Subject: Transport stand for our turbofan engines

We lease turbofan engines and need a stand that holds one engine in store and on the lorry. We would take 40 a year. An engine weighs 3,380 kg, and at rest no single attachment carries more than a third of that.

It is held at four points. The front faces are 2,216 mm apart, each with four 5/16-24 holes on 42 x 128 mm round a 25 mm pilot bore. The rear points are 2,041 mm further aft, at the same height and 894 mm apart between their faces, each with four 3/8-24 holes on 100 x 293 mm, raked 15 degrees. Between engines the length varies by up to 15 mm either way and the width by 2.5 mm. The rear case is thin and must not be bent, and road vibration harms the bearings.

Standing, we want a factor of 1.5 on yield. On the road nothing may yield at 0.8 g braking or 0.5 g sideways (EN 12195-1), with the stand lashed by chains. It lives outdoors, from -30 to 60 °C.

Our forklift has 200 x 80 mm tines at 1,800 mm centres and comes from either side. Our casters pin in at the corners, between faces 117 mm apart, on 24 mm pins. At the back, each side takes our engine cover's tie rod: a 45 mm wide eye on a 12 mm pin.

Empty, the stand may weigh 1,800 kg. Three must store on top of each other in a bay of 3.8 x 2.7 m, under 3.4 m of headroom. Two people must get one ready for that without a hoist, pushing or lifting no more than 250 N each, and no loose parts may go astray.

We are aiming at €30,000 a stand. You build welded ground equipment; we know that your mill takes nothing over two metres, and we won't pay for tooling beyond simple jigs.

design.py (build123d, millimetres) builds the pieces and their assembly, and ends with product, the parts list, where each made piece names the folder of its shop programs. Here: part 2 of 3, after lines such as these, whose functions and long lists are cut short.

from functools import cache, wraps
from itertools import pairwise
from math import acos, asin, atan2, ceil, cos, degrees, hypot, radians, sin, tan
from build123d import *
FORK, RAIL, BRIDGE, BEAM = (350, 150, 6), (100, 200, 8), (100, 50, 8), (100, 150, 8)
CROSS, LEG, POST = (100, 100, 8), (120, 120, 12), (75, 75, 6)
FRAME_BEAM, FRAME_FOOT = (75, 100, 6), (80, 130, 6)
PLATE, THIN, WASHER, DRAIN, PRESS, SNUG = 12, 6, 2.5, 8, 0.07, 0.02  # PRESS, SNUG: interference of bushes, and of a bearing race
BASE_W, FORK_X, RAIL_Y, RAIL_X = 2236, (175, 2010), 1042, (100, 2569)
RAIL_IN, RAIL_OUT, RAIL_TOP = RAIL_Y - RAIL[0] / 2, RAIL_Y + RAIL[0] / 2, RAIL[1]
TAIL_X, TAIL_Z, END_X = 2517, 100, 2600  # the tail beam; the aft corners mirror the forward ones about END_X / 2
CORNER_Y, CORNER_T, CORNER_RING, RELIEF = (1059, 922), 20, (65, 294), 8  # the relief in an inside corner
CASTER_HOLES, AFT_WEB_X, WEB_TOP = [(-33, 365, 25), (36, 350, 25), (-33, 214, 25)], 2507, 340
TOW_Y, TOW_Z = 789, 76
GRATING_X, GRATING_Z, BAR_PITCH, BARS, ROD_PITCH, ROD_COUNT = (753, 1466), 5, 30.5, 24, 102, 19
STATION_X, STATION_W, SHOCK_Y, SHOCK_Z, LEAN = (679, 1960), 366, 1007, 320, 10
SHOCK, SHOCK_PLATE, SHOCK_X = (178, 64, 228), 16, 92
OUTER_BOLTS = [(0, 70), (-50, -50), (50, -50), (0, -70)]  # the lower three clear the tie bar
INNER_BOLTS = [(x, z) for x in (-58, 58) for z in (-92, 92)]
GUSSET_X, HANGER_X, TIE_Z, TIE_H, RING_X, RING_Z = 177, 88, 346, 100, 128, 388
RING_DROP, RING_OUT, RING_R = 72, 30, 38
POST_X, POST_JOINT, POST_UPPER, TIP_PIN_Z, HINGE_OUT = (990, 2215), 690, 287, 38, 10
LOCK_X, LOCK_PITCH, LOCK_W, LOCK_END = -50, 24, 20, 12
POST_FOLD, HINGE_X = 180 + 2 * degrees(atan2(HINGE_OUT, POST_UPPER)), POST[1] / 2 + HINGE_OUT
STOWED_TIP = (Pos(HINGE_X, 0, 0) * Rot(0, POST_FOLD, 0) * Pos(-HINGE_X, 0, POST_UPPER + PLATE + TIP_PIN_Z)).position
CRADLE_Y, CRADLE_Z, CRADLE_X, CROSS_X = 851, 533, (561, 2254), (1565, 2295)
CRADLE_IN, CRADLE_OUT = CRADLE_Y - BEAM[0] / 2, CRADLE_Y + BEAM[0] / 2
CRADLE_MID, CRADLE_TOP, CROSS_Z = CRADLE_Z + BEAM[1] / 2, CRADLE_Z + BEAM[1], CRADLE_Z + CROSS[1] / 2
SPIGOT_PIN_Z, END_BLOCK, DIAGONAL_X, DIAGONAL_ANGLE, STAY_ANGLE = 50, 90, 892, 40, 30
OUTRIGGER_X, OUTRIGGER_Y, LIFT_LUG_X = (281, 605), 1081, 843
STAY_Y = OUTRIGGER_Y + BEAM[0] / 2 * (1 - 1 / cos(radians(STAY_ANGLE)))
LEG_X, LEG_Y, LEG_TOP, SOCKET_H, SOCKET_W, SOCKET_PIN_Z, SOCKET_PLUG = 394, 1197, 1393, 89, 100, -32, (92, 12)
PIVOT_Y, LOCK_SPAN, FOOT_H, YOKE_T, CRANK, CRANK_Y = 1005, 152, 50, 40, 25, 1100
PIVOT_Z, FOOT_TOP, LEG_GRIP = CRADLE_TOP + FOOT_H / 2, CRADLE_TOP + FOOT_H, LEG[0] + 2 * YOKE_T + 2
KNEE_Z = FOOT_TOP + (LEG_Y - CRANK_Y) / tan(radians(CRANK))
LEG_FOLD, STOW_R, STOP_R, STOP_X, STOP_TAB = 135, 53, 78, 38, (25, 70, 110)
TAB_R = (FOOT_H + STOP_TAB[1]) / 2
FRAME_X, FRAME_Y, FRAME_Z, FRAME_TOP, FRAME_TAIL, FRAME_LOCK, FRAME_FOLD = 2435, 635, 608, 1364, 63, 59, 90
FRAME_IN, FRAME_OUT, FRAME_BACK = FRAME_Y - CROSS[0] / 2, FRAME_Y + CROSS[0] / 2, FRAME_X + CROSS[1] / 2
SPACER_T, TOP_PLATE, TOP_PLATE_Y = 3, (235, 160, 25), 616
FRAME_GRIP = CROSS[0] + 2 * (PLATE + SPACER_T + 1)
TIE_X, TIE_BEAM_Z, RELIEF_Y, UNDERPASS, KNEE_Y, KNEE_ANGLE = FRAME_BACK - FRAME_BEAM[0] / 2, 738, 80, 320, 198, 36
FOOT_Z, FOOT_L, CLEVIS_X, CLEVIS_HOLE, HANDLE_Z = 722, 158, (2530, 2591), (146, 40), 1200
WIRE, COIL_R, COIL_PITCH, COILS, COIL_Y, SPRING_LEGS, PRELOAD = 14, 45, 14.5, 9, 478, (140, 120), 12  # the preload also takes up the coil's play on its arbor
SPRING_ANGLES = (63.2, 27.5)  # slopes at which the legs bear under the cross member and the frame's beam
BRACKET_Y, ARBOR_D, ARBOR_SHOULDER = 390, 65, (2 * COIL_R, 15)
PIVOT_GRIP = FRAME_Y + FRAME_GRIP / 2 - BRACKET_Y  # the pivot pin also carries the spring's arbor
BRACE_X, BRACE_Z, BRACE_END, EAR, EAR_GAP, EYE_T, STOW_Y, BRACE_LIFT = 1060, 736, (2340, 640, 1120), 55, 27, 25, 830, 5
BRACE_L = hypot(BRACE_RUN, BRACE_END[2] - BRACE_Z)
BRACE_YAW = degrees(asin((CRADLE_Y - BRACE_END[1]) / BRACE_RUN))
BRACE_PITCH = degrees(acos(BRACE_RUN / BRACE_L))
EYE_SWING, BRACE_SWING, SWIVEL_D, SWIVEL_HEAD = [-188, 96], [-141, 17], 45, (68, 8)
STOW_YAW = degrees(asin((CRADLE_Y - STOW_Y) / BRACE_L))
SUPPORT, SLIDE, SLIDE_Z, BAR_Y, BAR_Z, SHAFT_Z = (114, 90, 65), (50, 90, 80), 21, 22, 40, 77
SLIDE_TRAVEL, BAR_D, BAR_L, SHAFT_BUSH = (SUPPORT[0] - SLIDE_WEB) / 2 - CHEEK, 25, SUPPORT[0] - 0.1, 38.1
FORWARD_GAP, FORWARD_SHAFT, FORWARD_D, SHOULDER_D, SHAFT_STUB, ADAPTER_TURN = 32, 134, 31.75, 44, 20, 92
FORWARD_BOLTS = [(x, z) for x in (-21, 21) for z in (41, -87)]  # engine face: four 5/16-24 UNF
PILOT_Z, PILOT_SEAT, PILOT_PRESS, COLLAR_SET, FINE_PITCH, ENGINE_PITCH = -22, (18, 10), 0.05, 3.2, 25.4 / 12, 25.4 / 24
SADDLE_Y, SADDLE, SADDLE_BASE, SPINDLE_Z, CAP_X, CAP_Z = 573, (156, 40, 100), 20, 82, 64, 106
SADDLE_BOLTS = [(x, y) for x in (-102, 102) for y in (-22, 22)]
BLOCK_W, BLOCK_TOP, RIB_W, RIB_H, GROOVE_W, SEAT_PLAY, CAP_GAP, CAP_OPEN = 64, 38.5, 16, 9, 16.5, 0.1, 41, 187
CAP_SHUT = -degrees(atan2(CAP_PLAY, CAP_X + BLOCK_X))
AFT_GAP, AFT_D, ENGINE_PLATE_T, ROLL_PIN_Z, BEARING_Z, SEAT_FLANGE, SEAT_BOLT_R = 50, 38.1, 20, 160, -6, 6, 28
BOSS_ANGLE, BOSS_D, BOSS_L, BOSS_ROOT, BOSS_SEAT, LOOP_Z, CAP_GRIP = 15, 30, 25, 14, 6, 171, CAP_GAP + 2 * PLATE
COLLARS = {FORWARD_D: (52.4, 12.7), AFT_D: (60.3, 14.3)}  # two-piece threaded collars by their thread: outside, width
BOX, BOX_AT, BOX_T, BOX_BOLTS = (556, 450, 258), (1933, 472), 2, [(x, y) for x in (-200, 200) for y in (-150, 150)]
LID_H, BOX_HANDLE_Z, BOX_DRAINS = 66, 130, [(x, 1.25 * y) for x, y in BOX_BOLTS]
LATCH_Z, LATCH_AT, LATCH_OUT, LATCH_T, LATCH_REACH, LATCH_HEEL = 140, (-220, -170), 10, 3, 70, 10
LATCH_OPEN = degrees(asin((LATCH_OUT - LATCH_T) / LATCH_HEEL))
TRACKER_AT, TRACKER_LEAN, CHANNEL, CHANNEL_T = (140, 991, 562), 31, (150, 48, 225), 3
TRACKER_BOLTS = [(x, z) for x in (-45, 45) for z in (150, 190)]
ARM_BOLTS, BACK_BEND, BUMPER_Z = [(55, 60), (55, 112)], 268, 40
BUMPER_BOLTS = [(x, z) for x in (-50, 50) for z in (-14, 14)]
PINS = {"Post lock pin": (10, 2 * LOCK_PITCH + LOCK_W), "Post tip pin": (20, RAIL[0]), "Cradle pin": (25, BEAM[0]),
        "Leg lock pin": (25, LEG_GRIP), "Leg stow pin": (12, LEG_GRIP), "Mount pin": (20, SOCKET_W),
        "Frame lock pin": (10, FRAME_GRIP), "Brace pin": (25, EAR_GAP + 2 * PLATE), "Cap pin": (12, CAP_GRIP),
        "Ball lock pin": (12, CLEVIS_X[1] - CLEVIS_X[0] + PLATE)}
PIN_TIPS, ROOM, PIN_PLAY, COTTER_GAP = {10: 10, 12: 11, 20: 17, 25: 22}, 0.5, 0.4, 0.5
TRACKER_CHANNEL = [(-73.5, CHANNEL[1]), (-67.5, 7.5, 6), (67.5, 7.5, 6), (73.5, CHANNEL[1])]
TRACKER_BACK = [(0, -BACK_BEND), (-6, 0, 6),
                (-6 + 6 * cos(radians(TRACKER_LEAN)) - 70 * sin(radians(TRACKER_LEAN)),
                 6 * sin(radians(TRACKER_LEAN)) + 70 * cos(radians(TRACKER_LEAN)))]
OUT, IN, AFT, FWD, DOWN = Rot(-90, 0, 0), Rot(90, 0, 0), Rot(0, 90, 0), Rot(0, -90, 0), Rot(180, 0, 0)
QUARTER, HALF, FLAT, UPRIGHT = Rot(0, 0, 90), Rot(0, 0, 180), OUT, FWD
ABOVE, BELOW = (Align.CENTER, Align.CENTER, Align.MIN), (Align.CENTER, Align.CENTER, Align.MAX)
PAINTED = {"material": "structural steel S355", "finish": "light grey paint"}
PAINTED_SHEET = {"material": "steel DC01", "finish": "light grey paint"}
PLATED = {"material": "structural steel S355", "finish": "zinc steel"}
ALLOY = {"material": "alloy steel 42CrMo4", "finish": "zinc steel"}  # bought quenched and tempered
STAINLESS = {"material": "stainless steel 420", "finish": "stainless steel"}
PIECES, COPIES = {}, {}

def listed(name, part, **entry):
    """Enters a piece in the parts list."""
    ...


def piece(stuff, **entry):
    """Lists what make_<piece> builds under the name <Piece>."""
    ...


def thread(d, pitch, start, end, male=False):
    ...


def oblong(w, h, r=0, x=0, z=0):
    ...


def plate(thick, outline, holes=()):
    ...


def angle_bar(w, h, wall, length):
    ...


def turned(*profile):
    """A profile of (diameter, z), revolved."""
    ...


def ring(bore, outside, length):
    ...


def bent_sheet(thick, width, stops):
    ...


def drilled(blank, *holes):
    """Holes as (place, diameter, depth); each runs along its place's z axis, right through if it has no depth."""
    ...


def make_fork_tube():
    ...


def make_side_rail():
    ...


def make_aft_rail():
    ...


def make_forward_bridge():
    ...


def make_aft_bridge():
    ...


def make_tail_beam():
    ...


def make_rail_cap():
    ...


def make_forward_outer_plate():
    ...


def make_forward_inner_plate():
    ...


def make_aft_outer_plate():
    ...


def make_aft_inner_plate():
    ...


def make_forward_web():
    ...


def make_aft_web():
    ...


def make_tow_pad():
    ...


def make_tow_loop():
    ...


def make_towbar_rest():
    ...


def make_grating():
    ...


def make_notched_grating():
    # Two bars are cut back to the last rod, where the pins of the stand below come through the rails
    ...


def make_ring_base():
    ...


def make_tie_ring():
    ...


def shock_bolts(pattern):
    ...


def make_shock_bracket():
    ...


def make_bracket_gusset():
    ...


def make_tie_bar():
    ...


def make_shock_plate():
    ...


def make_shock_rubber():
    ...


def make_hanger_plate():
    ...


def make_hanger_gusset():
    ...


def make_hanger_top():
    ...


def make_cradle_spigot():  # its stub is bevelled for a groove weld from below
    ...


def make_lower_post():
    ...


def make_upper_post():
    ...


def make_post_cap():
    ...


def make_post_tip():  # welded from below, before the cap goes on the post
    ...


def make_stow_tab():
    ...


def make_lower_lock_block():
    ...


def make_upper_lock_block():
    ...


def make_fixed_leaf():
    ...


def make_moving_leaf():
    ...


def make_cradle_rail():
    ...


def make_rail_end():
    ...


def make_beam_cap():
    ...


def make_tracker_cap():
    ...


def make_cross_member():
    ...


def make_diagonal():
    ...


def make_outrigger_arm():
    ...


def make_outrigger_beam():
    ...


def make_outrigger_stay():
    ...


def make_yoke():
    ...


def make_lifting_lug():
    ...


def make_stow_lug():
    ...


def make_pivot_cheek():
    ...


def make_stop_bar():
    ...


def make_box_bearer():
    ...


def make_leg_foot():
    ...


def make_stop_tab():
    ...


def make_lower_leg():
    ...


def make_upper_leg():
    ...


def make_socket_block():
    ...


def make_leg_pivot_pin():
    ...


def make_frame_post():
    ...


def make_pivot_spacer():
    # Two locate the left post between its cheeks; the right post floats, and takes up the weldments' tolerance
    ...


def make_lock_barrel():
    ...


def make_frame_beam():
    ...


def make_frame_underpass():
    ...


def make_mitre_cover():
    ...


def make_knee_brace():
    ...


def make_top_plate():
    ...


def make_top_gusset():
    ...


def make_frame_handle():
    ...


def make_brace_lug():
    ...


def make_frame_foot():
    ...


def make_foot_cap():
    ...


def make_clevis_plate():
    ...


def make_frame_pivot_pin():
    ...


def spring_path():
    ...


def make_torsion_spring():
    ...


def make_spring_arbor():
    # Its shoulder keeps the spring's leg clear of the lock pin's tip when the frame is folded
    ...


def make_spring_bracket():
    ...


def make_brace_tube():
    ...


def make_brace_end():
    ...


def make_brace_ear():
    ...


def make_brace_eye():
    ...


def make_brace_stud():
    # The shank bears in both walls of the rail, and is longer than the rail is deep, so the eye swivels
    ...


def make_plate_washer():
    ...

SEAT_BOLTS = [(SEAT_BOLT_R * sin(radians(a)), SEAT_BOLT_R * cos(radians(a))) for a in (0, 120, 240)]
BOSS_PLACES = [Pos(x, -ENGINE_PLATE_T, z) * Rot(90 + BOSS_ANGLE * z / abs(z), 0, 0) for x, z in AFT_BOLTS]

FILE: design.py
# Two latches hold the lid down across its diagonal, on the aft and right-hand walls
# Their over-centre links and safety catches are left undrawn

@piece(PAINTED, bought="weld-on draw latch 100 with safety catch")
def make_latch_base():
    with BuildPart() as part:
        add(plate(32, oblong(LATCH_T, 60, x=LATCH_T / 2 - LATCH_OUT, z=10)))
        with Locations((0, -14, 0), (0, 14, 0)):
            add(plate(4, [(-LATCH_OUT, -6), (0, 0, 6), (-LATCH_OUT, 6)]))
        Cylinder(2, 32, rotation=(90, 0, 0))
    return part.part


@piece(PAINTED, bought="weld-on draw latch 100 with safety catch")
def make_latch_lever():
    hook = LATCH_REACH + 0.1
    return plate(23.5, [(0, -LATCH_HEEL), (8, -LATCH_HEEL), (8, 90), (4, 90), (4, hook + 5), (-4, hook + 5), (-4, hook),
                        (4, hook), (4, 10), (-5, 4), (-5, 0)], [(0, 0, 4.2)])


@piece(PAINTED, bought="weld-on keeper for draw latch 100")
def make_latch_keeper():
    return Pos(2 * BOX_T - LATCH_OUT, 0, LATCH_REACH) * DOWN * angle_bar(9, 14, LATCH_T, 24)


# ---- Tracker

@piece(PAINTED_SHEET)
def make_tracker_channel():
    blank = bent_sheet(CHANNEL_T, CHANNEL[2], TRACKER_CHANNEL)
    return drilled(blank, *[(Pos(x, CHANNEL[2] / 2 - z, 0), 6.6) for x, z in TRACKER_BOLTS])


BACK_TOP = Pos(-6, 0, 0) * Rot(0, -TRACKER_LEAN, 0) * Pos(6, 0, BUMPER_Z)


@piece(PAINTED_SHEET)
def make_tracker_back():
    blank = bent_sheet(CHANNEL_T, CHANNEL[0], TRACKER_BACK)
    window = (Pos(0, 0, -BACK_BEND / 2) * AFT, 110)  # for the antenna
    return drilled(blank, window, *[(BACK_TOP * Pos(0, y, z) * AFT, 6.6, 5) for y, z in BUMPER_BOLTS])


@piece(PAINTED)
def make_tracker_arm():
    return drilled(angle_bar(60, 60, THIN, 110), *[(Pos(0, 86 - z, y - 20) * AFT, 7) for y, z in ARM_BOLTS])


@piece({"material": "HDPE", "finish": "white plastic"})
def make_bumper():
    with BuildPart() as part:
        add(plate(10, oblong(CHANNEL[0], 84, 10, z=-6)))
        with Locations(*[Pos(x, 5, z) * OUT for x, z in BUMPER_BOLTS]):
            CounterSinkHole(3.3, 6.75, 12, 90)
    return part.part


@piece({"material": "ASA", "finish": "light grey plastic"}, bought="sealed GPS asset tracker with its own cell and M6 inserts", grams=900,
       threads=[thread(6, 1, [x, 0, z], [x, 14, z]) for x, z in TRACKER_BOLTS])
def make_tracker():
    with BuildPart() as part:
        with Locations((0, 21, 10)):
            Box(132, 42, 252, align=ABOVE)
        fillet(part.edges().filter_by(Axis.Y), 6)
        with Locations(*[Pos(x, 0, z) * IN for x, z in TRACKER_BOLTS]):
            Hole(3, 14)
    return part.part


# ---- Bought hardware

def grip(name):
    """Ball lock pins are sold by their grip, in steps of 5."""
    return 5 * ceil((PINS[name][1] + 0.3) / 5)


def shank(name):
    return grip(name) + PIN_TIPS[PINS[name][0]]


def lock_pin(name):
    # Two balls stand out behind the grip until the button is pressed; they and the lanyard are left undrawn
    size, tip = PINS[name][0], -shank(name)
    d, body = size - 0.06, size + 8
    with BuildPart() as part:
        add(turned((0, tip), (d - 3, tip), (d, tip + 3), (d, 0), (body, 0), (body, 39), (8, 39), (8, 45), (0, 45)))
        with Locations(Pos(0, 0, 30) * AFT):
            Cylinder(6, 76)
    return listed(name, part.part, bought=f"T-handle ball lock pin {size} x {grip(name)}, hardened, on a wire lanyard with a rivet tab", **STAINLESS)


def cotter(name, d, length, pin):
    with BuildPart() as part:
        with Locations(AFT):
            Cylinder(d / 2 - 0.1, pin + d / 2)
        with Locations((-pin / 2 - d / 4, 0, 0)):
            Box(d / 2, 16, d)
        with Locations((pin / 2 + d, 0, 0)):
            Cylinder(d, d)
            Hole(d / 2)
    return listed(name, part.part, bought=f"split pin ISO 1234 {d} x {length}", set=True, **PLATED)


HEX = {6: (10, 4), 10: (16, 6.4), 12: (18, 7.5), 16: (24, 10)}  # across flats, head height
WASHERS = {10: (10.5, 20, 2), 12: (13, 24, WASHER), 16: (17, 30, 3), 20: (21, 37, 3), 24: (25, 44, 4)}
LOCKS = {6: (6.5, 10.8, 1.8), 8: (8.7, 13.5, WASHER), 10: (10.7, 16.6, WASHER), 12: (13, 19.5, WASHER), 16: (17, 25.4, 3.4)}


@cache
def hexagon(flats, height):
    with BuildPart() as part:
        with BuildSketch():
            RegularPolygon(flats / 2, 6, major_radius=False)
        extrude(amount=height)
    return part.part


def screw(name, spec, head, d, length, socket=None, **entry):
    with BuildPart() as part:
        add(head)
        Cylinder(d / 2, length, align=BELOW)
        if socket:
            add(Pos(0, 0, head.bounding_box().max.Z - 0.35 * d) * hexagon(socket, d), mode=Mode.SUBTRACT)
    return listed(name, part.part, bought=spec, **entry)


def hex_screw(name, d, length):
    return screw(name, f"ISO4017 M{d}x{length}", hexagon(*HEX[d]), d, length)


def button_screw(name, d, length):
    head = turned((0, 0), (1.75 * d, 0), (1.75 * d, 0.1 * d), (1.4 * d, 0.35 * d), (0.8 * d, 0.55 * d), (0, 0.55 * d))
    return screw(name, f"ISO7380 M{d}x{length}", head, d, length, round(0.62 * d))


def flat_screw(name):
    return screw(name, "ISO10642 M6x25", turned((0, -3.7), (6, -3.7), (13.4, 0), (0, 0)), 6, 25, 4)


def socket_screw(name, spec, d, head, length, **entry):
    return screw(name, spec, turned((0, 0), (head, 0), (head, d), (0, d)), d, length, 5 / 6 * d, **entry)


def engine_screw(name, size, d, length):
    return socket_screw(name, f"socket screw {size} UNF x {length}", d, 1.5 * d, length, material="alloy steel 42CrMo4",
                        finish="blackened steel", threads=[thread(d, ENGINE_PITCH, [0, 0, 0], [0, 0, -length], True)])


def keeper_nut(name, size, d, flats, height):
    # Keeps an engine screw with its plate while the stand is empty, and comes off before the engine goes on
    return listed(name, drilled(hexagon(flats, height), (Pos(), d)), bought=f"hexagon nut {size} UNF", **PLATED,
                  threads=[thread(d, ENGINE_PITCH, [0, 0, 0], [0, 0, height])])


def washer(name, d):
    return listed(name, ring(*WASHERS[d]), bought=f"ISO7089 M{d}")


def lock_washer(name, d):
    return listed(name, ring(*LOCKS[d]), bought=f"wedge lock washer pair DIN 25201 M{d}", **ALLOY)


def end_washer():
    return listed("End washer", ring(13, 38, 3), bought="fender washer 13 x 38 x 3", **PLATED)


def nut(name, standard, d, height, collar=0):
    with BuildPart() as part:
        add(hexagon(HEX[d][0], height))
        Cylinder(0.45 * HEX[d][0], height + collar, align=ABOVE)
        Hole(d / 2)
    return listed(name, part.part, bought=f"{standard} M{d}")


# ---- Places

def mirrored(place):
    plane = Plane(place)
    origin, x, z = (Vector(v.X, -v.Y, v.Z) for v in (plane.origin, plane.x_dir, plane.z_dir))
    return Plane(origin, x, z).location


def copies(part, *places):
    placed = [place * part for place in places]
    COPIES.update({f"{part.label}-{k + 1}": copy for k, copy in enumerate(placed)})
    return placed


def sides(part, *places):
    return copies(part, *places, *map(mirrored, places))


def facing(part, place):
    """For a piece that has an inboard and an outboard face."""
    return copies(part, place, mirrored(place) * HALF)


def each(frames, *places):
    return [frame * place for frame in frames for place in places]


def heading(angle):
    """Lays a tube on its side, along a line in plan."""
    return Rot(0, 0, angle) * IN


def rising(angle):
    """Lays a tube outboard and upward."""
    return QUARTER * Rot(0, -angle, 0)


TOW_PADS = [Pos(0, TOW_Y, TOW_Z) * HALF, Pos(TAIL_X + BEAM[0] / 2, TOW_Y, TOW_Z)]
STATIONS = [Pos(x, SHOCK_Y, SHOCK_Z) for x in STATION_X]
SHOCKS = each(STATIONS, Rot(-LEAN, 0, 0))
OUTER_SEATS = each(SHOCKS, *[Pos(x, PLATE, z) * OUT for x, z in shock_bolts(OUTER_BOLTS)])
INNER_SEATS = each(SHOCKS, *[Pos(x, -SHOCK[1] - PLATE, z) * IN for x, z in shock_bolts(INNER_BOLTS)])
RINGS = [*[Pos(x + dx, RAIL_OUT, RING_Z) * QUARTER for x in STATION_X for dx in (-RING_X, RING_X)],
         *[Pos(x, CORNER_Y[1] - CORNER_T / 2, CORNER_RING[1]) * Rot(0, 0, -90) for x in (CORNER_RING[0], END_X - CORNER_RING[0])]]
POSTS = [Pos(x, RAIL_Y, POST_JOINT) for x in POST_X]

POST_HINGES = each(POSTS, Pos(HINGE_X, 0, 0))
POST_TIPS = each(POSTS, Pos(0, 0, POST_UPPER + PLATE))
LEG_PIVOT = Pos(LEG_X, PIVOT_Y, PIVOT_Z)
LEG_TAB = LEG_PIVOT * Rot(180 - LEG_FOLD, 0, 0)
STOP_SEATS = [LEG_TAB * Pos(x, 0, STOP_R) * OUT for x in (-STOP_X, STOP_X)]
LEG_PIN = LEG_PIVOT * Pos(-LEG_GRIP / 2, 0, 0) * FWD
LEG_END = LEG_PIN * Pos(0, 0, -LEG_GRIP - WASHERS[24][2])
FRAME_PIVOT = Pos(FRAME_X, FRAME_Y, FRAME_Z)
FRAME_PIN = FRAME_PIVOT * Pos(0, FRAME_GRIP / 2, 0) * OUT * QUARTER
FRAME_END = FRAME_PIN * Pos(0, 0, -PIVOT_GRIP - WASHERS[20][2])
UNDER_TOP = Pos(FRAME_X, FRAME_Y, FRAME_TOP - TOP_PLATE[2])
SPRINGS = [Pos(FRAME_X, y, FRAME_Z) * Rot(0, -90 - SPRING_ANGLES[0], 0) * OUT for y in (COIL_Y, -COIL_Y)]
BRACKET = Pos(FRAME_X, BRACKET_Y + PLATE / 2, FRAME_Z)
EYE = Pos(BRACE_X, CRADLE_Y, BRACE_Z) * Rot(0, 0, -BRACE_YAW)
BRACE = EYE * Rot(0, -BRACE_PITCH, 0)
BRACE_ENDS = [BRACE, BRACE * Pos(BRACE_L, 0, 0) * HALF]
STUD = EYE * Pos(0, 0, CRADLE_TOP - BRACE_Z)
MOUNT = Pos(LEG_X, LEG_Y, LEG_TOP)
BAR_SEATS = [MOUNT * Pos(0, y, BAR_Z) * way * Pos(0, 0, SUPPORT[0] / 2) for way in (FWD, AFT) for y in (-BAR_Y, BAR_Y)]
ADAPTER = MOUNT * Pos(0, -SLIDE[1] / 2 - FORWARD_GAP, SHAFT_Z)
SHAFT = ADAPTER * OUT
ENGINE_SEATS = [ADAPTER * Pos(x, 0, z) * OUT for x, z in FORWARD_BOLTS]
SADDLE_AT = Pos(FRAME_X, SADDLE_Y, FRAME_TOP)
SADDLE_SEATS = [SADDLE_AT * Pos(x, y, -TOP_PLATE[2]) * DOWN for x, y in SADDLE_BOLTS]
BLOCK = SADDLE_AT * Pos(0, 0, SPINDLE_Z)
CAP_HINGE = SADDLE_AT * Pos(-CAP_X, 0, CAP_Z)
CAP_PIN = CAP_HINGE * Pos(0, CAP_GRIP / 2, 0) * OUT * QUARTER
CAP_END = CAP_PIN * Pos(0, 0, -CAP_GRIP - WASHER)
ENGINE_PLATE = BLOCK * Pos(0, -BLOCK_W / 2 - AFT_GAP, 0)
SPINDLE = ENGINE_PLATE * OUT * Rot(0, 0, -90)
FORWARD_COLLAR = SHAFT * Pos(0, 0, FORWARD_GAP - COLLARS[FORWARD_D][1]) * HALF
AFT_COLLAR = SPINDLE * Pos(0, 0, AFT_GAP - COLLARS[AFT_D][1]) * Rot(0, 0, -90)
SEAT_SEATS = [SPINDLE * Pos(z, x, SEAT_FLANGE) for x, z in SEAT_BOLTS]
BOSSES = each([ENGINE_PLATE], *BOSS_PLACES)
BOSS_SEATS = each(BOSSES, Pos(0, 0, BOSS_SEAT) * DOWN)
STORAGE = Pos(*BOX_AT, CRADLE_Z)
BOX_SEATS = [STORAGE * Pos(x, y, 0) for x, y in BOX_BOLTS]
LATCHES = each([STORAGE * Pos(BOX[0] / 2, LATCH_AT[1], 0), STORAGE * Pos(LATCH_AT[0], BOX[1] / 2, 0) * QUARTER], Pos(LATCH_OUT, 0, LATCH_Z))
TRACKER = Pos(*TRACKER_AT) * Rot(-TRACKER_LEAN, 0, 0)
TRACKER_SEATS = [TRACKER * Pos(x, 0, z) * IN for x, z in TRACKER_BOLTS]
BACK = TRACKER * Pos(0, CHANNEL[1] + CHANNEL_T / 2, BACK_BEND) * QUARTER
BUMPER = BACK * BACK_TOP * Rot(0, 0, -90)
ARM_SEATS = [TRACKER * Pos(CHANNEL[0] / 2 + 60 - THIN, y, z) * FWD for y, z in ARM_BOLTS]


def pinned(name, *centres):
    """From the middle of what a pin passes through to the face of its collar."""
    places = each(centres, Pos(0, 0, PINS[name][1] / 2))
    return places + [mirrored(place) for place in places]


PIN_PLACES = {name: pinned(name, *centres) for name, centres in {
    "Post lock pin": each(POSTS, Pos(LOCK_X, 0, 0) * OUT * QUARTER),
    "Post tip pin": each(POST_TIPS, Pos(0, 0, TIP_PIN_Z) * OUT),
    "Cradle pin": [Pos(x, CRADLE_Y, CRADLE_Z + SPIGOT_PIN_Z) * way for x, way in zip(STATION_X, (IN, OUT * QUARTER))],
    "Leg lock pin": [LEG_PIVOT * Pos(0, LOCK_SPAN, 0) * AFT * HALF],
    "Leg stow pin": [LEG_PIVOT * Pos(0, 0, -STOW_R) * FWD * HALF],
    "Mount pin": [MOUNT * Pos(0, 0, SOCKET_PIN_Z) * FWD * QUARTER],
    "Frame lock pin": [FRAME_PIVOT * Pos(FRAME_LOCK, 0, 0) * OUT],
    "Brace pin": [BRACE * Pos(x, 0, 0) * OUT * Rot(0, 0, -90) for x in (0, BRACE_L)],
    "Cap pin": [SADDLE_AT * Pos(CAP_X, 0, CAP_Z) * OUT * Rot(0, 0, -90)],
    "Ball lock pin": [Pos(sum(CLEVIS_X) / 2, FRAME_OUT + CLEVIS_HOLE[0], FOOT_Z + CLEVIS_HOLE[1]) * AFT]}.items()}


def pins(name):
    return copies(lock_pin(name), *PIN_PLACES[name])


def raised(seats, by):
    return each(seats, Pos(0, 0, by))


# ---- Joins, order of assembly and joints

BODIES, JOINTS, STOPS, JOINS = {"base": []}, [], [], []
UP, UNDER, AHEAD, BEHIND, OUTSIDE, INSIDE = (0, 0, 150), (0, 0, -150), (-150, 0, 0), (150, 0, 0), (0, 60, 0), (0, -150, 0)


def of(names, unit=0, units=1):
    """The copies of some pieces ("Pin, Washer") that belong to one of several like units, right-hand ones first."""
    found = []
    for name in names.split(", "):
        alike = [copy for copy in COPIES if COPIES[copy].label == name]
        found += alike[unit * len(alike) // units:(unit + 1) * len(alike) // units]
    return found


@cache
def extent(copy):
    return COPIES[copy].bounding_box()


def meet(a, b):
    return all(p - 1 < q for one, two in ((a, b), (b, a)) for p, q in zip(extent(one).min, extent(two).max))


def put(names, *ways):
    """Steps for some copies. A way is a move on the right-hand side, a Vector in the copy's own axes, or a distance along its z."""
    paths = {}
    for name in names:
        place, path = COPIES[name].location, []
        for way in ways:
            if isinstance(way, tuple):
                move = Vector(way[0], way[1] if place.position.Y >= 0 else -way[1], way[2])
            else:
                move = (place * Pos(way if isinstance(way, Vector) else (0, 0, way))).position - place.position
            path.append(tuple(round(v, 3) for v in move))
        paths.setdefault(tuple(path), []).append(name)
    return [{"put": names, "path": path} if path[1:] else bring(names, path[0]) for path, names in paths.items()]


def bring(names, move):
    return {"put": names, "from": Vector(move).normalized(), "travel": Vector(move).length}


def steps(rows, unit=0, units=1):
    """A row is (pieces, way) or (pieces, way, join, the pieces that they are joined to); a list is steps as they are."""
    order = []
    for row in rows:
        if isinstance(row, list):
            order += row
            continue
        names = of(row[0], unit, units)
        order += put(names, row[1])
        if row[2:]:
            JOINS.extend([a, b, row[2]] for a in names for b in of(row[3]) if meet(a, b))
    return order


def group(name, rows, move, unit=0, units=1):
    """Built aside, then brought in as one."""
    side = -1 if unit >= units / 2 else 1
    name = f"{name} {unit + 1}"
    return [{"group": name, "steps": steps(rows, unit, units)}, bring([f"@{name}"], (move[0], side * move[1], move[2]))]


def groups(name, rows, move, units=2):
    return [step for unit in range(units) for step in group(name, rows, move, unit, units)]


def pull(name):
    """How far a pin is drawn to come free."""
    return shank(name) + 5


def pinning(name):
    return put(of(name), pull(name))


def joint(name, kind, on, members, place, span, stops=(), **more):
    """The members move along or about the place's z axis; stops name the copies that meet at each end of the span."""
    BODIES[name] = members
    JOINTS.append({"name": name, "type": kind, "on": on, "moves": name, "at": place.position,
                   "axis": Plane(place).z_dir, **({"range": span} if span else {}), **more})
    STOPS.extend({"joint": name, "at": end, "between": pair} for end, pair in zip(span or [], stops) if pair)


def pulled(on, *names):
    """Makes pins removable, and gives their joints' values when they are out."""
    out = {pin: pull(COPIES[pin].label) for pin in names}
    for pin in names:
        joint(pin, "slide", on, [pin], COPIES[pin].location, [0, out[pin]], comes_out=True)
    return out


def collar_steps(name, unit):
    return [*put([f"{name}-1"], Vector(0, -60, 0)), *put([f"{name} cap-1"], Vector(0, 10, 0), 200), *put(of("Collar screw", unit, 2), 30)]


def forward_mount(side):
    shaft = ("Adjustable shaft-1", "Fixed shaft-1")[side]
    JOINS.append([shaft, f"Adapter plate-{side + 1}", "weld"])
    adapter = [("Adapter plate", UP), put([shaft], 60), ("Adapter lug", UP, "weld", "Adapter plate"),
               ("Adapter pilot", 40, "press", "Adapter plate"), ("Forward engine washer", 20), ("Forward engine screw", 40),
               ("Forward keeper nut", 30), [] if side else collar_steps("Forward collar", 0)]
    slide = [("Slide", UP), ("Bar bush", 50, "press", "Slide"), ("Shaft bush", 60, "press", "Slide")]
    return group("forward mount", [
        ("Support", UP), ("Support spigot", UNDER, "weld", "Support"), group("slide", slide, UP, side, 2),
        ("Slide bar", 130), ("Bar plate washer", 20), ("Bar washer", 20), ("Bar screw", 45),
        group("adapter", adapter, (0, -180, 0), side, 2),
        ("End washer", 20), ("End lock washer", 20), ("End screw", 30)], UP, side, 2)


def aft_spindle(side):
    engine_plate = [("Engine plate", UP), ("Engine boss", 60, "weld", "Engine plate"), ("Plate loop", UP, "weld", "Engine plate"),
                    group("seat", [("Socket seat", UP), ("Bearing race, Bearing ball", -40)], OUTSIDE, side, 2),
                    ("Seat washer", 20), ("Seat screw", 35), ("Aft engine washer", 50), ("Aft engine screw", 70), ("Aft keeper nut", 30)]
    JOINS.append([f"Bearing race-{side + 1}", f"Socket seat-{side + 1}", "press"])
    JOINS.append([f"Roll pin-{side + 1}", spindle := ("Adjustable spindle-1", "Fixed spindle-1")[side], "press"])
    return group("spindle", [
        put([spindle], UP), [] if side else collar_steps("Aft collar", 1), ("Mount block", (0, 200, 0)), ("Roll pin", UP),
        group("engine plate", engine_plate, INSIDE, side, 2), ("Retainer", 30), ("Retainer washer", 20), ("Retainer screw", 30)], (0, 0, 250), side, 2)


def assembly_order():
    """All welds are MIG."""
    base = [
        ("Fork tube", UP), ("Side rail", (0, 0, 220), "weld", "Fork tube"), ("Aft rail", BEHIND, "weld", "Fork tube"),
        ("Forward bridge", UP, "weld", "Fork tube, Side rail"), ("Aft bridge", UP, "weld", "Fork tube, Side rail, Aft rail"),
        ("Tail beam", BEHIND, "weld", "Aft rail"), ("Rail cap", BEHIND, "weld", "Aft rail"),
        ("Grating, Notched grating", (0, 0, 220), "weld", "Side rail"), ("Forward web", UP, "weld", "Fork tube, Forward bridge"),
        ("Forward outer plate", (-250, 0, 0), "weld", "Fork tube, Forward bridge, Forward web"),
        ("Forward inner plate", (0, 0, 250), "weld", "Fork tube, Forward web"),
        ("Aft outer plate", (0, 0, 250), "weld", "Aft rail, Rail cap"), ("Aft inner plate", (0, 0, 250), "weld", "Tail beam"),
        ("Aft web", (0, 0, 250), "weld", "Aft outer plate, Aft inner plate"),
        ("Tow pad", UP, "weld", "Fork tube, Tail beam"), ("Tow loop", UP, "weld", "Tow pad"),
        ("Towbar rest", BEHIND, "weld", "Tail beam"), ("Bracket gusset", UP, "weld", "Side rail, Aft bridge"),
        ("Shock bracket", INSIDE, "weld", "Bracket gusset"), ("Tie bar", OUTSIDE, "weld", "Bracket gusset"),
        ("Ring base, Tie ring", (0, 0, 250)), ("Lower post", UP, "weld", "Side rail, Aft rail"),
        ("Stow tab", BEHIND, "weld", "Lower post"), ("Lower lock block", AHEAD, "weld", "Lower post"),
        ("Fixed leaf, Moving leaf", BEHIND),
        groups("post", [("Post cap", UP), ("Post tip", UP, "weld", "Post cap"), ("Upper post", UNDER, "weld", "Post cap"),
                        ("Upper lock block", AHEAD, "weld", "Upper post")], UP, 4)]
    hanger = [("Hanger plate", UP), ("Hanger gusset", INSIDE, "weld", "Hanger plate"),
              ("Hanger top", UP, "weld", "Hanger gusset, Hanger plate"), ("Cradle spigot", UP, "weld", "Hanger top")]
    cradle = [
        ("Cradle rail", UP), ("Rail end", BEHIND, "weld", "Cradle rail"), ("Cross member", UP, "weld", "Cradle rail, Rail end"),
        ("Diagonal", UP, "weld", "Cradle rail, Cross member"),
        ("Outrigger arm", OUTSIDE, "weld", "Cradle rail"), ("Outrigger beam", AHEAD, "weld", "Outrigger arm"),
        ("Outrigger stay", (0, 0, 200), "weld", "Cradle rail, Outrigger arm"),
        ("Beam cap, Tracker cap", AHEAD, "weld", "Cradle rail, Outrigger beam"), ("Yoke", UP, "weld", "Outrigger beam"),
        ("Lifting lug", UP, "weld", "Cradle rail"), ("Stow lug", BEHIND, "weld", "Rail end"),
        ("Pivot cheek, Spring bracket", UP, "weld", "Cross member"), ("Stop bar", BEHIND, "weld", "Pivot cheek"),
        ("Box bearer", UNDER, "weld", "Cross member")]
    storage = [("Box body", UP), ("Box end", (0, 0, 300), "weld", "Box body"), ("Box handle", (0, 0, 250), "weld", "Box end"),
               ("Latch base, Latch lever", Vector(40, 0, 0)), ("Box insert", (0, 0, 300), "glue", "Box body")]
    lid = group("lid", [("Box lid", UP), ("Latch keeper", Vector(40, 0, 0), "weld", "Box lid")], UP)
    lid[-1]["aside"] = {"Latch lever-1": (20, 0, 0), "Latch lever-2": (0, 20, 0)}  # swung open
    frame = [
        ("Frame underpass", UP), ("Frame beam", UP, "weld", "Frame underpass"),
        ("Frame post", OUTSIDE, "weld", "Frame beam"), ("Knee brace", BEHIND, "weld", "Frame beam, Frame post"),
        ("Mitre cover", BEHIND), ("Top plate", UP, "weld", "Frame post"), ("Top gusset", Vector(80, 0, 0), "weld", "Frame post, Top plate"),
        ("Frame handle", OUTSIDE, "weld", "Frame post"), ("Brace lug", AHEAD, "weld", "Frame post"),
        ("Lock barrel", BEHIND, "weld", "Frame post"), ("Frame foot", BEHIND, "weld", "Frame post"),
        ("Foot cap", UP, "weld", "Frame foot"), ("Clevis plate", OUTSIDE, "weld", "Frame foot"),
        ("Pivot spacer", Vector(0, 30, 0), "weld", "Frame post")]
    brace = [("Brace tube", UP), ("Brace end", 150, "weld", "Brace tube"), ("Brace ear", 150, "weld", "Brace end")]
    leg = [("Leg foot", UP), ("Lower leg", UP, "weld", "Leg foot"), ("Upper leg", UP, "weld", "Lower leg"),
           ("Socket block", UP, "weld", "Upper leg"), ("Stop tab", INSIDE, "weld", "Leg foot"), ("Stop nut", 20), ("Stop screw", 60)]
    bracket = [("Tracker channel", UP), ("Tracker back", OUTSIDE, "weld", "Tracker channel"),
               ("Tracker arm", BEHIND, "weld", "Tracker channel"), ("Tracker", -280), ("Tracker washer", 10), ("Tracker screw", 20),
               ("Bumper", OUTSIDE), ("Bumper screw", 35), ("Bumper nut", 15)]
    JOINS.extend([a, b, kind] for names, others, kind in (
        ("Ring base", "Tie bar, Forward inner plate, Aft inner plate", "weld"), ("Tie ring", "Ring base", "linked"),
        ("Fixed leaf", "Lower post", "weld"), ("Moving leaf", "Upper post", "weld"), ("Latch base", "Box body, Box end", "weld"))
        for a in of(names) for b in of(others) if meet(a, b))
    JOINS.extend([f"Mitre cover-{k + 1}", name, "weld"]
                 for k, name in enumerate(["Frame beam-1", "Frame underpass-1", "Frame beam-2", "Frame underpass-1"]))
    along_bracket = (0, 300 * tan(radians(LEAN)), 300)
    return steps([
        *base, pinning("Post lock pin"), pinning("Post tip pin"),
        *[put(of("Shock plate, Shock rubber", k, 8), (0, 0, 300)) for k in range(8)],
        put(of("Outer shock washer"), 15, along_bracket), put(of("Outer shock screw"), 30, along_bracket), groups("cradle mount", hanger, INSIDE, 4),
        ("Inner shock washer", 200), ("Inner shock screw", 200), group("cradle", cradle, (0, 0, 650)), pinning("Cradle pin"),
        group("box", storage, (0, 0, 300)), ("Box washer", 280), ("Box screw", 280), ("Box nut", 20), lid,
        groups("spring", [("Spring arbor", UP), ("Torsion spring", (0, -160, 0))], (250, 0, 0)), group("frame", frame, (0, 0, 250)),
        ("Frame pivot pin", 335), ("Frame washer", -25), ("Frame cotter", Vector(45, 0, 0)),
        pinning("Frame lock pin"), pinning("Ball lock pin"),
        groups("eye bolt", [("Brace stud", UP), ("Brace eye", UP, "weld", "Brace stud")], (0, 0, 200)),
        put(of("Plate washer"), (0, 0, -40), (150, 350, 0)), ("Stud nut", 40),
        groups("brace", brace, tuple(Plane(BRACE).z_dir * 110)), pinning("Brace pin"),
        groups("leg", leg, UP), ("Leg pivot pin", 230), ("Leg washer", -25), ("Leg cotter", Vector(45, 0, 0)),
        pinning("Leg lock pin"), pinning("Leg stow pin"), forward_mount(0), forward_mount(1), pinning("Mount pin"),
        groups("saddle", [("Saddle base", UP), ("Saddle", UP, "weld", "Saddle base")], UP), ("Saddle washer", 15), ("Saddle screw", 50),
        aft_spindle(0), aft_spindle(1),
        groups("cap", [("Cap block", UP), ("Cap cheek", UP, "weld", "Cap block"), ("Lanyard screw", 20)], UP),
        ("Cap hinge pin", 90), ("Cap washer", -20), ("Cap cotter", Vector(45, 0, 0)), pinning("Cap pin"),
        group("tracker", bracket, AHEAD), ("Arm washer", 10), ("Arm screw", 20)])

def movements():
    free, lift, swing, fold = {}, {}, {}, {}
    for k in range(4):
        name, (upper, lower) = f"post {k + 1}", of("Upper post, Lower post", k, 4)
        out = pulled("base", f"Post lock pin-{k + 1}") | pulled(name, f"Post tip pin-{k + 1}")
        joint(name, "hinge", "base", of("Upper post, Post cap, Post tip, Upper lock block, Moving leaf", k, 4),
              Pos(COPIES[f"Moving leaf-{k + 1}"].position) * OUT, [0, POST_FOLD], [[upper, lower]] * 2, after=out,
              holds_by=of("Post lock pin, Upper lock block", k, 4))
        free, fold[name] = free | out, POST_FOLD
    cradle = of("Cradle rail, Rail end, Cross member, Diagonal, Outrigger arm, Outrigger beam, Outrigger stay, Beam cap, Yoke, "
                "Lifting lug, Stow lug, Pivot cheek, Spring bracket, Stop bar, Leg pivot pin, Leg washer, Leg cotter, "
                "Frame pivot pin, Frame washer, Frame cotter, Spring arbor, Torsion spring")
    lid = of("Box lid, Latch keeper")
    cradle += [copy for copy in COPIES if copy.startswith(("Box", "Latch base", "Tracker", "Bumper", "Arm")) and copy not in lid]
    joint("cradle", "slide", "base", cradle,
          Pos(STATION_X[0], CRADLE_Y, CRADLE_Z), [0, 100], [["Cradle rail-1", "Hanger top-1"]],
          after=pulled("cradle", *of("Cradle pin")), comes_out=True, holds_by=["Cradle pin-1", "Cradle spigot-1"])
    for k, place in enumerate(LATCHES):
        pair = of("Latch lever, Latch base", k, 2)
        joint(f"latch {k + 1}", "hinge", "cradle", pair[:1], place * OUT, [0, LATCH_OPEN], [None, pair], holds_by=pair)
    # The latches keep the lid shut; with them open, it is lifted off and set back by hand
    joint("lid", "slide", "cradle", lid, STORAGE * Pos(0, 0, BOX[2]), [0, LID_H + 4], [["Box lid-1", "Box body-1"]],
          after=dict.fromkeys(("latch 1", "latch 2"), LATCH_OPEN), comes_out=True, holds_by="hand")
    frame_out = pulled("cradle", *of("Frame lock pin"))
    free |= frame_out
    for k, side in enumerate(("right", "left")):
        def mine(names):
            return of(names, k, 2)

        def axis(place, turns=False):
            return mirrored(place) * (DOWN if turns else Pos()) if k else place

        eye, brace, leg, support, slide, adapter, cap, block, shaft, plate_ = (
            f"{side} {n}" for n in ("eye", "brace", "leg", "support", "slide", "adapter", "cap", "block", "spindle", "plate"))
        out = pulled(brace, mine("Brace pin")[1])
        pulled(eye, mine("Brace pin")[0])
        joint(eye, "hinge", "cradle", mine("Brace eye, Brace stud, Plate washer, Stud nut"), axis(EYE, True), EYE_SWING,
              after=out | {brace: -BRACE_LIFT})
        joint(brace, "hinge", eye, mine("Brace tube, Brace end, Brace ear"), axis(EYE * OUT, True), BRACE_SWING,
              after=out | {eye: BRACE_YAW - STOW_YAW}, holds_by=[*out, *mine("Brace lug")])
        free, lift[brace], swing[eye] = free | out, -BRACE_LIFT, BRACE_YAW - STOW_YAW
        frame_out |= out | {brace: -BRACE_LIFT}
        out = pulled("cradle", *mine("Leg lock pin, Leg stow pin"))
        joint(leg, "hinge", "cradle", mine("Leg foot, Stop tab, Stop screw, Stop nut, Lower leg, Upper leg, Socket block"),
              axis(LEG_PIVOT * AFT, True), [0, LEG_FOLD], [mine("Leg foot, Outrigger beam"), mine("Outrigger beam, Stop screw")[:2]],
              after=out, holds_by=mine("Leg lock pin, Leg foot"))
        free, fold[leg], fold[brace] = free | out, LEG_FOLD, BRACE_PITCH
        joint(support, "slide", leg, mine("Support, Support spigot, Slide bar, Bar plate washer, Bar washer, Bar screw"), axis(MOUNT), [0, 80],
              [mine("Support, Socket block")], after=pulled(leg, *mine("Mount pin")), comes_out=True,
              holds_by=mine("Mount pin, Support spigot"))
        joint(slide, "slide", support, mine("Slide, Bar bush, Shaft bush"), axis(MOUNT * AFT), [-SLIDE_TRAVEL, SLIDE_TRAVEL],
              [mine("Slide, Support")] * 2)
        joint(adapter, "turn-slide", slide,
              [("Adjustable shaft-1", "Fixed shaft-1")[k],
               *mine("Adapter plate, Adapter pilot, Adapter lug, End washer, End lock washer, End screw, "
                     "Forward engine washer, Forward engine screw, Forward keeper nut")],
              axis(ADAPTER * IN), {"slide": [0, FORWARD_SHAFT - FORWARD_GAP - SLIDE[1]], "turn": [-ADAPTER_TURN, ADAPTER_TURN]}, holds_by="load")
        out = pulled("frame", *mine("Cap pin"))
        joint(cap, "hinge", "frame", mine("Cap cheek, Cap block, Cap hinge pin, Cap washer, Cap cotter, Lanyard screw"), axis(CAP_HINGE * IN, True),
              [CAP_SHUT, CAP_OPEN], [mine("Cap block, Mount block"), mine("Cap block, Saddle")], after=out,
              holds_by=mine("Cap pin, Cap cheek")[:2])
        # The pinned cap keeps the block in its seat; with the cap open, it is lifted out and set back by hand
        joint(block, "slide", "frame", mine("Mount block"), axis(BLOCK), [0, 100], [mine("Mount block, Saddle")],
              after=out | {cap: CAP_OPEN}, comes_out=True, holds_by="hand")
        joint(shaft, "turn-slide", block,
              [("Adjustable spindle-1", "Fixed spindle-1")[k], *mine("Roll pin, Bearing ball, Retainer, Retainer washer, Retainer screw")],
              axis(BLOCK * IN), {"slide": [0, ROLL_PIN_Z - 5 - AFT_GAP - (BLOCK_W + CAP_GRIP) / 2], "turn": [-180, 180]}, holds_by="load")
        joint(plate_, "ball", shaft, mine("Bearing race, Socket seat, Seat washer, Seat screw, Engine plate, Engine boss, Plate loop, "
                                          "Aft engine washer, Aft engine screw, Aft keeper nut"),
              axis(SPINDLE * Pos(0, 0, BEARING_Z)), [-9, 9], holds_by="load")
        pulled("frame", *mine("Ball lock pin"))
    turn = 360 * COLLAR_SET / FINE_PITCH
    for k, (collar, on, shaft) in enumerate((("Forward collar", "right adapter", "Adjustable shaft-1"),
                                             ("Aft collar", "right spindle", "Adjustable spindle-1"))):
        halves = of(f"{collar}, {collar} cap")
        joint(collar, "screw", on, halves + of("Collar screw", k, 2), COPIES[halves[0]].location, [-turn, turn],
              pitch=FINE_PITCH, after={f"{on}.slide": COLLAR_SET}, holds_by=[halves[0], shaft])
    # The springs balance the frame when it is folded, and take most of its weight on the way; it is raised by hand and pinned
    joint("frame", "hinge", "cradle",
          of("Frame post, Pivot spacer, Lock barrel, Frame beam, Frame underpass, Mitre cover, Knee brace, Top plate, Top gusset, Frame handle, "
             "Brace lug, Frame foot, Foot cap, Clevis plate, Saddle base, Saddle, Saddle washer, Saddle screw"),
          FRAME_PIVOT * OUT, [0, FRAME_FOLD], [["Frame post-1", "Stop bar-1"]] * 2, after=frame_out,
          holds_by=["Frame lock pin-1", "Lock barrel-1"])
    return [{"move": free, "seconds": 1}, {"move": lift, "seconds": 0.5}, {"move": swing, "seconds": 0.5},
            {"move": fold | {"frame": FRAME_FOLD}, "seconds": 3}, {"move": dict.fromkeys(free, 0), "seconds": 1}]


def spring_ends(copy):
    fixed, moving = ((COPIES[copy].location * Pos(spring_path() @ end)).position for end in (0, 1))
    return {"copy": copy, "from": ["cradle", fixed], "to": ["frame", moving]}


if __name__ == "__main__":
    assembly = Compound(children=[
        *copies(make_fork_tube(), *[Pos(x, -BASE_W / 2, FORK[1] / 2) * QUARTER for x in FORK_X]),  # Fork tube
        *sides(make_side_rail(), Pos(FORK_X[0] + FORK[0] / 2, RAIL_Y, RAIL[1] / 2)),  # Side rail
        *sides(make_aft_rail(), Pos(FORK_X[1] + FORK[0] / 2, RAIL_Y, RAIL[1] / 2)),  # Aft rail
        *sides(make_forward_bridge(), Pos(RAIL_X[0], RAIL_Y, RAIL_TOP - BRIDGE[1] / 2)),  # Forward bridge
        *sides(make_aft_bridge(), Pos(FORK_X[1] - FORK[0] / 2, RAIL_Y, RAIL_TOP - BRIDGE[1] / 2)),  # Aft bridge
        *copies(make_tail_beam(), Pos(TAIL_X, -RAIL_IN, TAIL_Z) * QUARTER),  # Tail beam
        *sides(make_rail_cap(), Pos(RAIL_X[1] + PLATE / 2, RAIL_Y, RAIL[1] / 2) * QUARTER),  # Rail cap
        *sides(make_forward_outer_plate(), Pos(0, CORNER_Y[0], 0)),  # Forward outer plate
        *sides(make_forward_inner_plate(), Pos(0, CORNER_Y[1], 0)),  # Forward inner plate
        *sides(make_aft_outer_plate(), Pos(END_X, CORNER_Y[0], 0) * HALF),  # Aft outer plate
        *sides(make_aft_inner_plate(), Pos(END_X, CORNER_Y[1], 0) * HALF),  # Aft inner plate
        *sides(make_forward_web(), Pos(RAIL_X[0] - PLATE / 2, RAIL_Y, 0) * QUARTER),  # Forward web
        *sides(make_aft_web(), Pos(AFT_WEB_X, sum(CORNER_Y) / 2, (WEB_TOP + RAIL_TOP) / 2) * QUARTER),  # Aft web
        *sides(make_tow_pad(), *each(TOW_PADS, Pos(PLATE / 2, 0, 0) * QUARTER)),  # Tow pad
        *sides(make_tow_loop(), *each(TOW_PADS, Pos(PLATE, 0, 0) * FLAT)),  # Tow loop
        *copies(make_towbar_rest(), Pos(TAIL_X + BEAM[0] / 2, 0, TAIL_Z - BEAM[1] / 2)),  # Towbar rest
        *copies(make_notched_grating(), Pos(GRATING_X[0], 0, GRATING_Z)),  # Notched grating
        *copies(make_grating(), Pos(GRATING_X[1], 0, GRATING_Z)),  # Grating
        *sides(make_ring_base(), *RINGS),  # Ring base
        *sides(make_tie_ring(), *each(RINGS, Pos(RING_OUT, 0, -RING_DROP) * AFT)),  # Tie ring
        *sides(make_shock_bracket(), *each(SHOCKS, Pos(0, PLATE / 2, 0))),  # Shock bracket
        *sides(make_bracket_gusset(), *each(STATIONS, *[Pos(x, 0, 0) * QUARTER for x in (-GUSSET_X, 0, GUSSET_X)])),  # Bracket gusset
        *sides(make_tie_bar(), *[Pos(x, RAIL_OUT - PLATE / 2, TIE_Z) for x in STATION_X]),  # Tie bar
        *sides(make_shock_plate(), *each(SHOCKS, *[Pos(x, y, 0) for x in (-SHOCK_X, SHOCK_X) for y in (-SHOCK_PLATE / 2, SHOCK_PLATE / 2 - SHOCK[1])])),  # Shock plate
        *sides(make_shock_rubber(), *each(SHOCKS, *[Pos(x, -SHOCK[1] / 2, 0) for x in (-SHOCK_X, SHOCK_X)])),  # Shock rubber
        *sides(lock_washer("Outer shock washer", 12), *OUTER_SEATS),  # Outer shock washer
        *sides(hex_screw("Outer shock screw", 12, 30), *raised(OUTER_SEATS, WASHER)),  # Outer shock screw
        *sides(lock_washer("Inner shock washer", 12), *INNER_SEATS),  # Inner shock washer
        *sides(hex_screw("Inner shock screw", 12, 30), *raised(INNER_SEATS, WASHER)),  # Inner shock screw
        *sides(make_hanger_plate(), *each(SHOCKS, Pos(0, -SHOCK[1] - PLATE / 2, 0))),  # Hanger plate
        *sides(make_hanger_gusset(), *each(STATIONS, *[Pos(x, 0, 0) * QUARTER for x in (-HANGER_X, HANGER_X)])),  # Hanger gusset
        *sides(make_hanger_top(), *[Pos(x, CRADLE_Y, CRADLE_Z - PLATE / 2) * FLAT for x in STATION_X]),  # Hanger top
        *sides(make_cradle_spigot(), *[Pos(x, CRADLE_Y, CRADLE_Z) * QUARTER for x in STATION_X]),  # Cradle spigot

        *sides(make_lower_post(), *each(POSTS, Pos(0, 0, RAIL_TOP - POST_JOINT) * UPRIGHT)),  # Lower post
        *sides(make_stow_tab(), *each(POSTS, *[Pos(0, s * (POST[0] + THIN) / 2, STOWED_TIP.Z) for s in (-1, 1)])),  # Stow tab
        *sides(make_lower_lock_block(), *each(POSTS, *[Pos(LOCK_X, y, LOCK_END) * AFT for y in (-LOCK_PITCH, LOCK_PITCH)])),  # Lower lock block
        *sides(make_upper_lock_block(), *each(POSTS, Pos(LOCK_X, 0, -LOCK_END) * UPRIGHT)),  # Upper lock block
        *sides(make_fixed_leaf(), *POST_HINGES),  # Fixed leaf
        *sides(make_moving_leaf(), *POST_HINGES),  # Moving leaf
        *sides(make_upper_post(), *each(POSTS, UPRIGHT)),  # Upper post
        *sides(make_post_cap(), *each(POST_TIPS, Pos(0, 0, -PLATE / 2) * FLAT)),  # Post cap
        *sides(make_post_tip(), *each(POST_TIPS, QUARTER)),  # Post tip

        *sides(make_cradle_rail(), Pos(CRADLE_X[0], CRADLE_Y, CRADLE_MID)),  # Cradle rail
        *sides(make_rail_end(), Pos(CRADLE_X[1] + END_BLOCK / 2, CRADLE_IN, CRADLE_MID) * heading(90)),  # Rail end
        *copies(make_cross_member(), *[Pos(x, -CRADLE_IN, CROSS_Z) * QUARTER for x in CROSS_X]),  # Cross member
        *sides(make_diagonal(), Pos(DIAGONAL_X, CRADLE_IN, CROSS_Z) * heading(-DIAGONAL_ANGLE)),  # Diagonal
        *sides(make_outrigger_arm(), Pos(OUTRIGGER_X[1], CRADLE_OUT, CRADLE_MID) * heading(90)),  # Outrigger arm
        *sides(make_outrigger_beam(), Pos(OUTRIGGER_X[0], OUTRIGGER_Y, CRADLE_MID) * heading(0)),  # Outrigger beam
        *sides(make_outrigger_stay(), Pos(OUTRIGGER_X[1] + BEAM[0] / 2, STAY_Y, CRADLE_MID) * heading(-STAY_ANGLE)),  # Outrigger stay
        *copies(make_beam_cap(), *[Pos(x - THIN / 2, y, CRADLE_MID) * QUARTER for x, y in ((CRADLE_X[0], CRADLE_Y), (CRADLE_X[0], -CRADLE_Y), (OUTRIGGER_X[0], -OUTRIGGER_Y))]),  # Beam cap
        *copies(make_tracker_cap(), Pos(OUTRIGGER_X[0] - THIN / 2, OUTRIGGER_Y, CRADLE_MID) * QUARTER),  # Tracker cap
        *sides(make_yoke(), *[LEG_PIVOT * Pos(s * (LEG_GRIP - YOKE_T) / 2, 0, 0) * QUARTER for s in (-1, 1)]),  # Yoke
        *sides(make_lifting_lug(), Pos(LIFT_LUG_X, CRADLE_Y, CRADLE_TOP) * QUARTER),  # Lifting lug
        *sides(make_stow_lug(), Pos(CRADLE_X[1] + END_BLOCK, STOW_Y, CRADLE_Z)),  # Stow lug
        *sides(make_pivot_cheek(), *[FRAME_PIVOT * Pos(0, s * (FRAME_GRIP - PLATE) / 2, 0) for s in (-1, 1)]),  # Pivot cheek
        *sides(make_stop_bar(), FRAME_PIVOT * Pos((CROSS[1] + 25) / 2, PLATE - FRAME_GRIP / 2, -(CROSS[1] + 25) / 2) * QUARTER),  # Stop bar
        *copies(make_box_bearer(), *[STORAGE * Pos(0, y, -THIN / 2) * FLAT for _, y in BOX_BOLTS[:2]]),  # Box bearer

        *sides(make_leg_foot(), LEG_PIVOT * QUARTER),  # Leg foot
        *sides(make_stop_tab(), LEG_TAB * Pos(-STOP_TAB[2] / 2, 0, TAB_R)),  # Stop tab
        *sides(hex_screw("Stop screw", 12, 60), *raised(STOP_SEATS, 60 - (OUTRIGGER_Y - BEAM[0] / 2 - PIVOT_Y))),  # Stop screw
        *sides(nut("Stop nut", "ISO4032", 12, 10.8), *raised(STOP_SEATS, STOP_TAB[0] / 2)),  # Stop nut
        *sides(make_lower_leg(), Pos(LEG_X, CRANK_Y, FOOT_TOP) * rising(90 - CRANK)),  # Lower leg
        *sides(make_upper_leg(), Pos(LEG_X, LEG_Y, KNEE_Z) * rising(90)),  # Upper leg
        *sides(make_socket_block(), MOUNT),  # Socket block
        *sides(make_leg_pivot_pin(), LEG_PIN),  # Leg pivot pin
        *sides(washer("Leg washer", 24), LEG_END),  # Leg washer
        *sides(cotter("Leg cotter", 5, 40, 25), LEG_END * Pos(0, 0, -COTTER_GAP - 2.5)),  # Leg cotter

        *sides(make_frame_post(), FRAME_PIVOT * Pos(0, 0, -FRAME_TAIL) * UPRIGHT),  # Frame post
        *copies(make_pivot_spacer(), *[mirrored(FRAME_PIVOT) * turn * Pos(0, (CROSS[0] + SPACER_T) / 2, 0) for turn in (Pos(), HALF)]),  # Pivot spacer
        *sides(make_lock_barrel(), FRAME_PIVOT * Pos(FRAME_LOCK, -CROSS[0] / 2, 0) * OUT),  # Lock barrel

        *sides(make_frame_beam(), Pos(TIE_X, RELIEF_Y, TIE_BEAM_Z) * QUARTER),  # Frame beam
        *copies(make_frame_underpass(), Pos(TIE_X, -UNDERPASS / 2, TIE_BEAM_Z - FRAME_BEAM[1]) * QUARTER),  # Frame underpass
        *sides(make_mitre_cover(), *[Pos(TIE_X, y, z) * Rot(-45, 0, 0) * Pos(0, s * THIN / 2, 0) for y, z, s in ((RELIEF_Y, TIE_BEAM_Z, -1), (UNDERPASS / 2, TIE_BEAM_Z - FRAME_BEAM[1], 1))]),  # Mitre cover
        *sides(make_knee_brace(), Pos(TIE_X, KNEE_Y, TIE_BEAM_Z + FRAME_BEAM[1] / 2) * rising(KNEE_ANGLE)),  # Knee brace
        *sides(make_top_plate(), Pos(FRAME_X, TOP_PLATE_Y, FRAME_TOP - TOP_PLATE[2] / 2) * FLAT),  # Top plate
        *sides(make_top_gusset(), *[UNDER_TOP * Pos(0, y, 0) * Rot(0, 0, turn) * Pos(CROSS[0] / 2, 0, 0) for y, turn in ((-25, 0), (-25, 180), (0, -90))]),  # Top gusset
        *sides(make_frame_handle(), Pos(FRAME_X, FRAME_OUT, HANDLE_Z) * QUARTER),  # Frame handle
        *copies(make_brace_lug(), Pos(*BRACE_END) * Rot(0, 0, -BRACE_YAW), mirrored(Pos(*BRACE_END) * Rot(180, 0, BRACE_YAW))),  # Brace lug
        *sides(make_frame_foot(), Pos(FRAME_BACK + FRAME_FOOT[1] / 2, FRAME_OUT - FRAME_FOOT[0] / 2, FOOT_Z) * UPRIGHT),  # Frame foot
        *sides(make_foot_cap(), Pos(FRAME_BACK + FRAME_FOOT[1] / 2, FRAME_OUT - FRAME_FOOT[0] / 2, FOOT_Z + FOOT_L + THIN / 2) * FLAT),  # Foot cap
        *sides(make_clevis_plate(), *[Pos(x, FRAME_OUT, FOOT_Z) * QUARTER for x in CLEVIS_X]),  # Clevis plate
        *sides(make_frame_pivot_pin(), FRAME_PIN),  # Frame pivot pin
        *sides(washer("Frame washer", 20), FRAME_END),  # Frame washer
        *sides(cotter("Frame cotter", 5, 36, 20), FRAME_END * Pos(0, 0, -COTTER_GAP - 2.5)),  # Frame cotter
        *copies(make_torsion_spring(), *SPRINGS),  # Torsion spring
        *sides(make_spring_arbor(), BRACKET * Pos(0, PLATE / 2 + 0.5, 0) * OUT),  # Spring arbor
        *sides(make_spring_bracket(), BRACKET),  # Spring bracket

        *sides(make_brace_tube(), BRACE * Pos(EAR + PLATE, 0, 0)),  # Brace tube
        *sides(make_brace_end(), *each(BRACE_ENDS, Pos(EAR + PLATE / 2, 0, 0) * QUARTER)),  # Brace end
        *sides(make_brace_ear(), *each(BRACE_ENDS, *[Pos(0, s * (EAR_GAP + PLATE) / 2, 0) for s in (-1, 1)])),  # Brace ear
        *sides(make_brace_eye(), EYE),  # Brace eye
        *sides(make_brace_stud(), STUD),  # Brace stud
        *sides(make_plate_washer(), STUD * Pos(0, 0, -BEAM[1] - 0.5 - THIN / 2) * FLAT),  # Plate washer
        *sides(nut("Stud nut", "ISO10511", 16, 14.8, 4.8), STUD * Pos(0, 0, -BEAM[1] - 0.5 - THIN) * DOWN),  # Stud nut
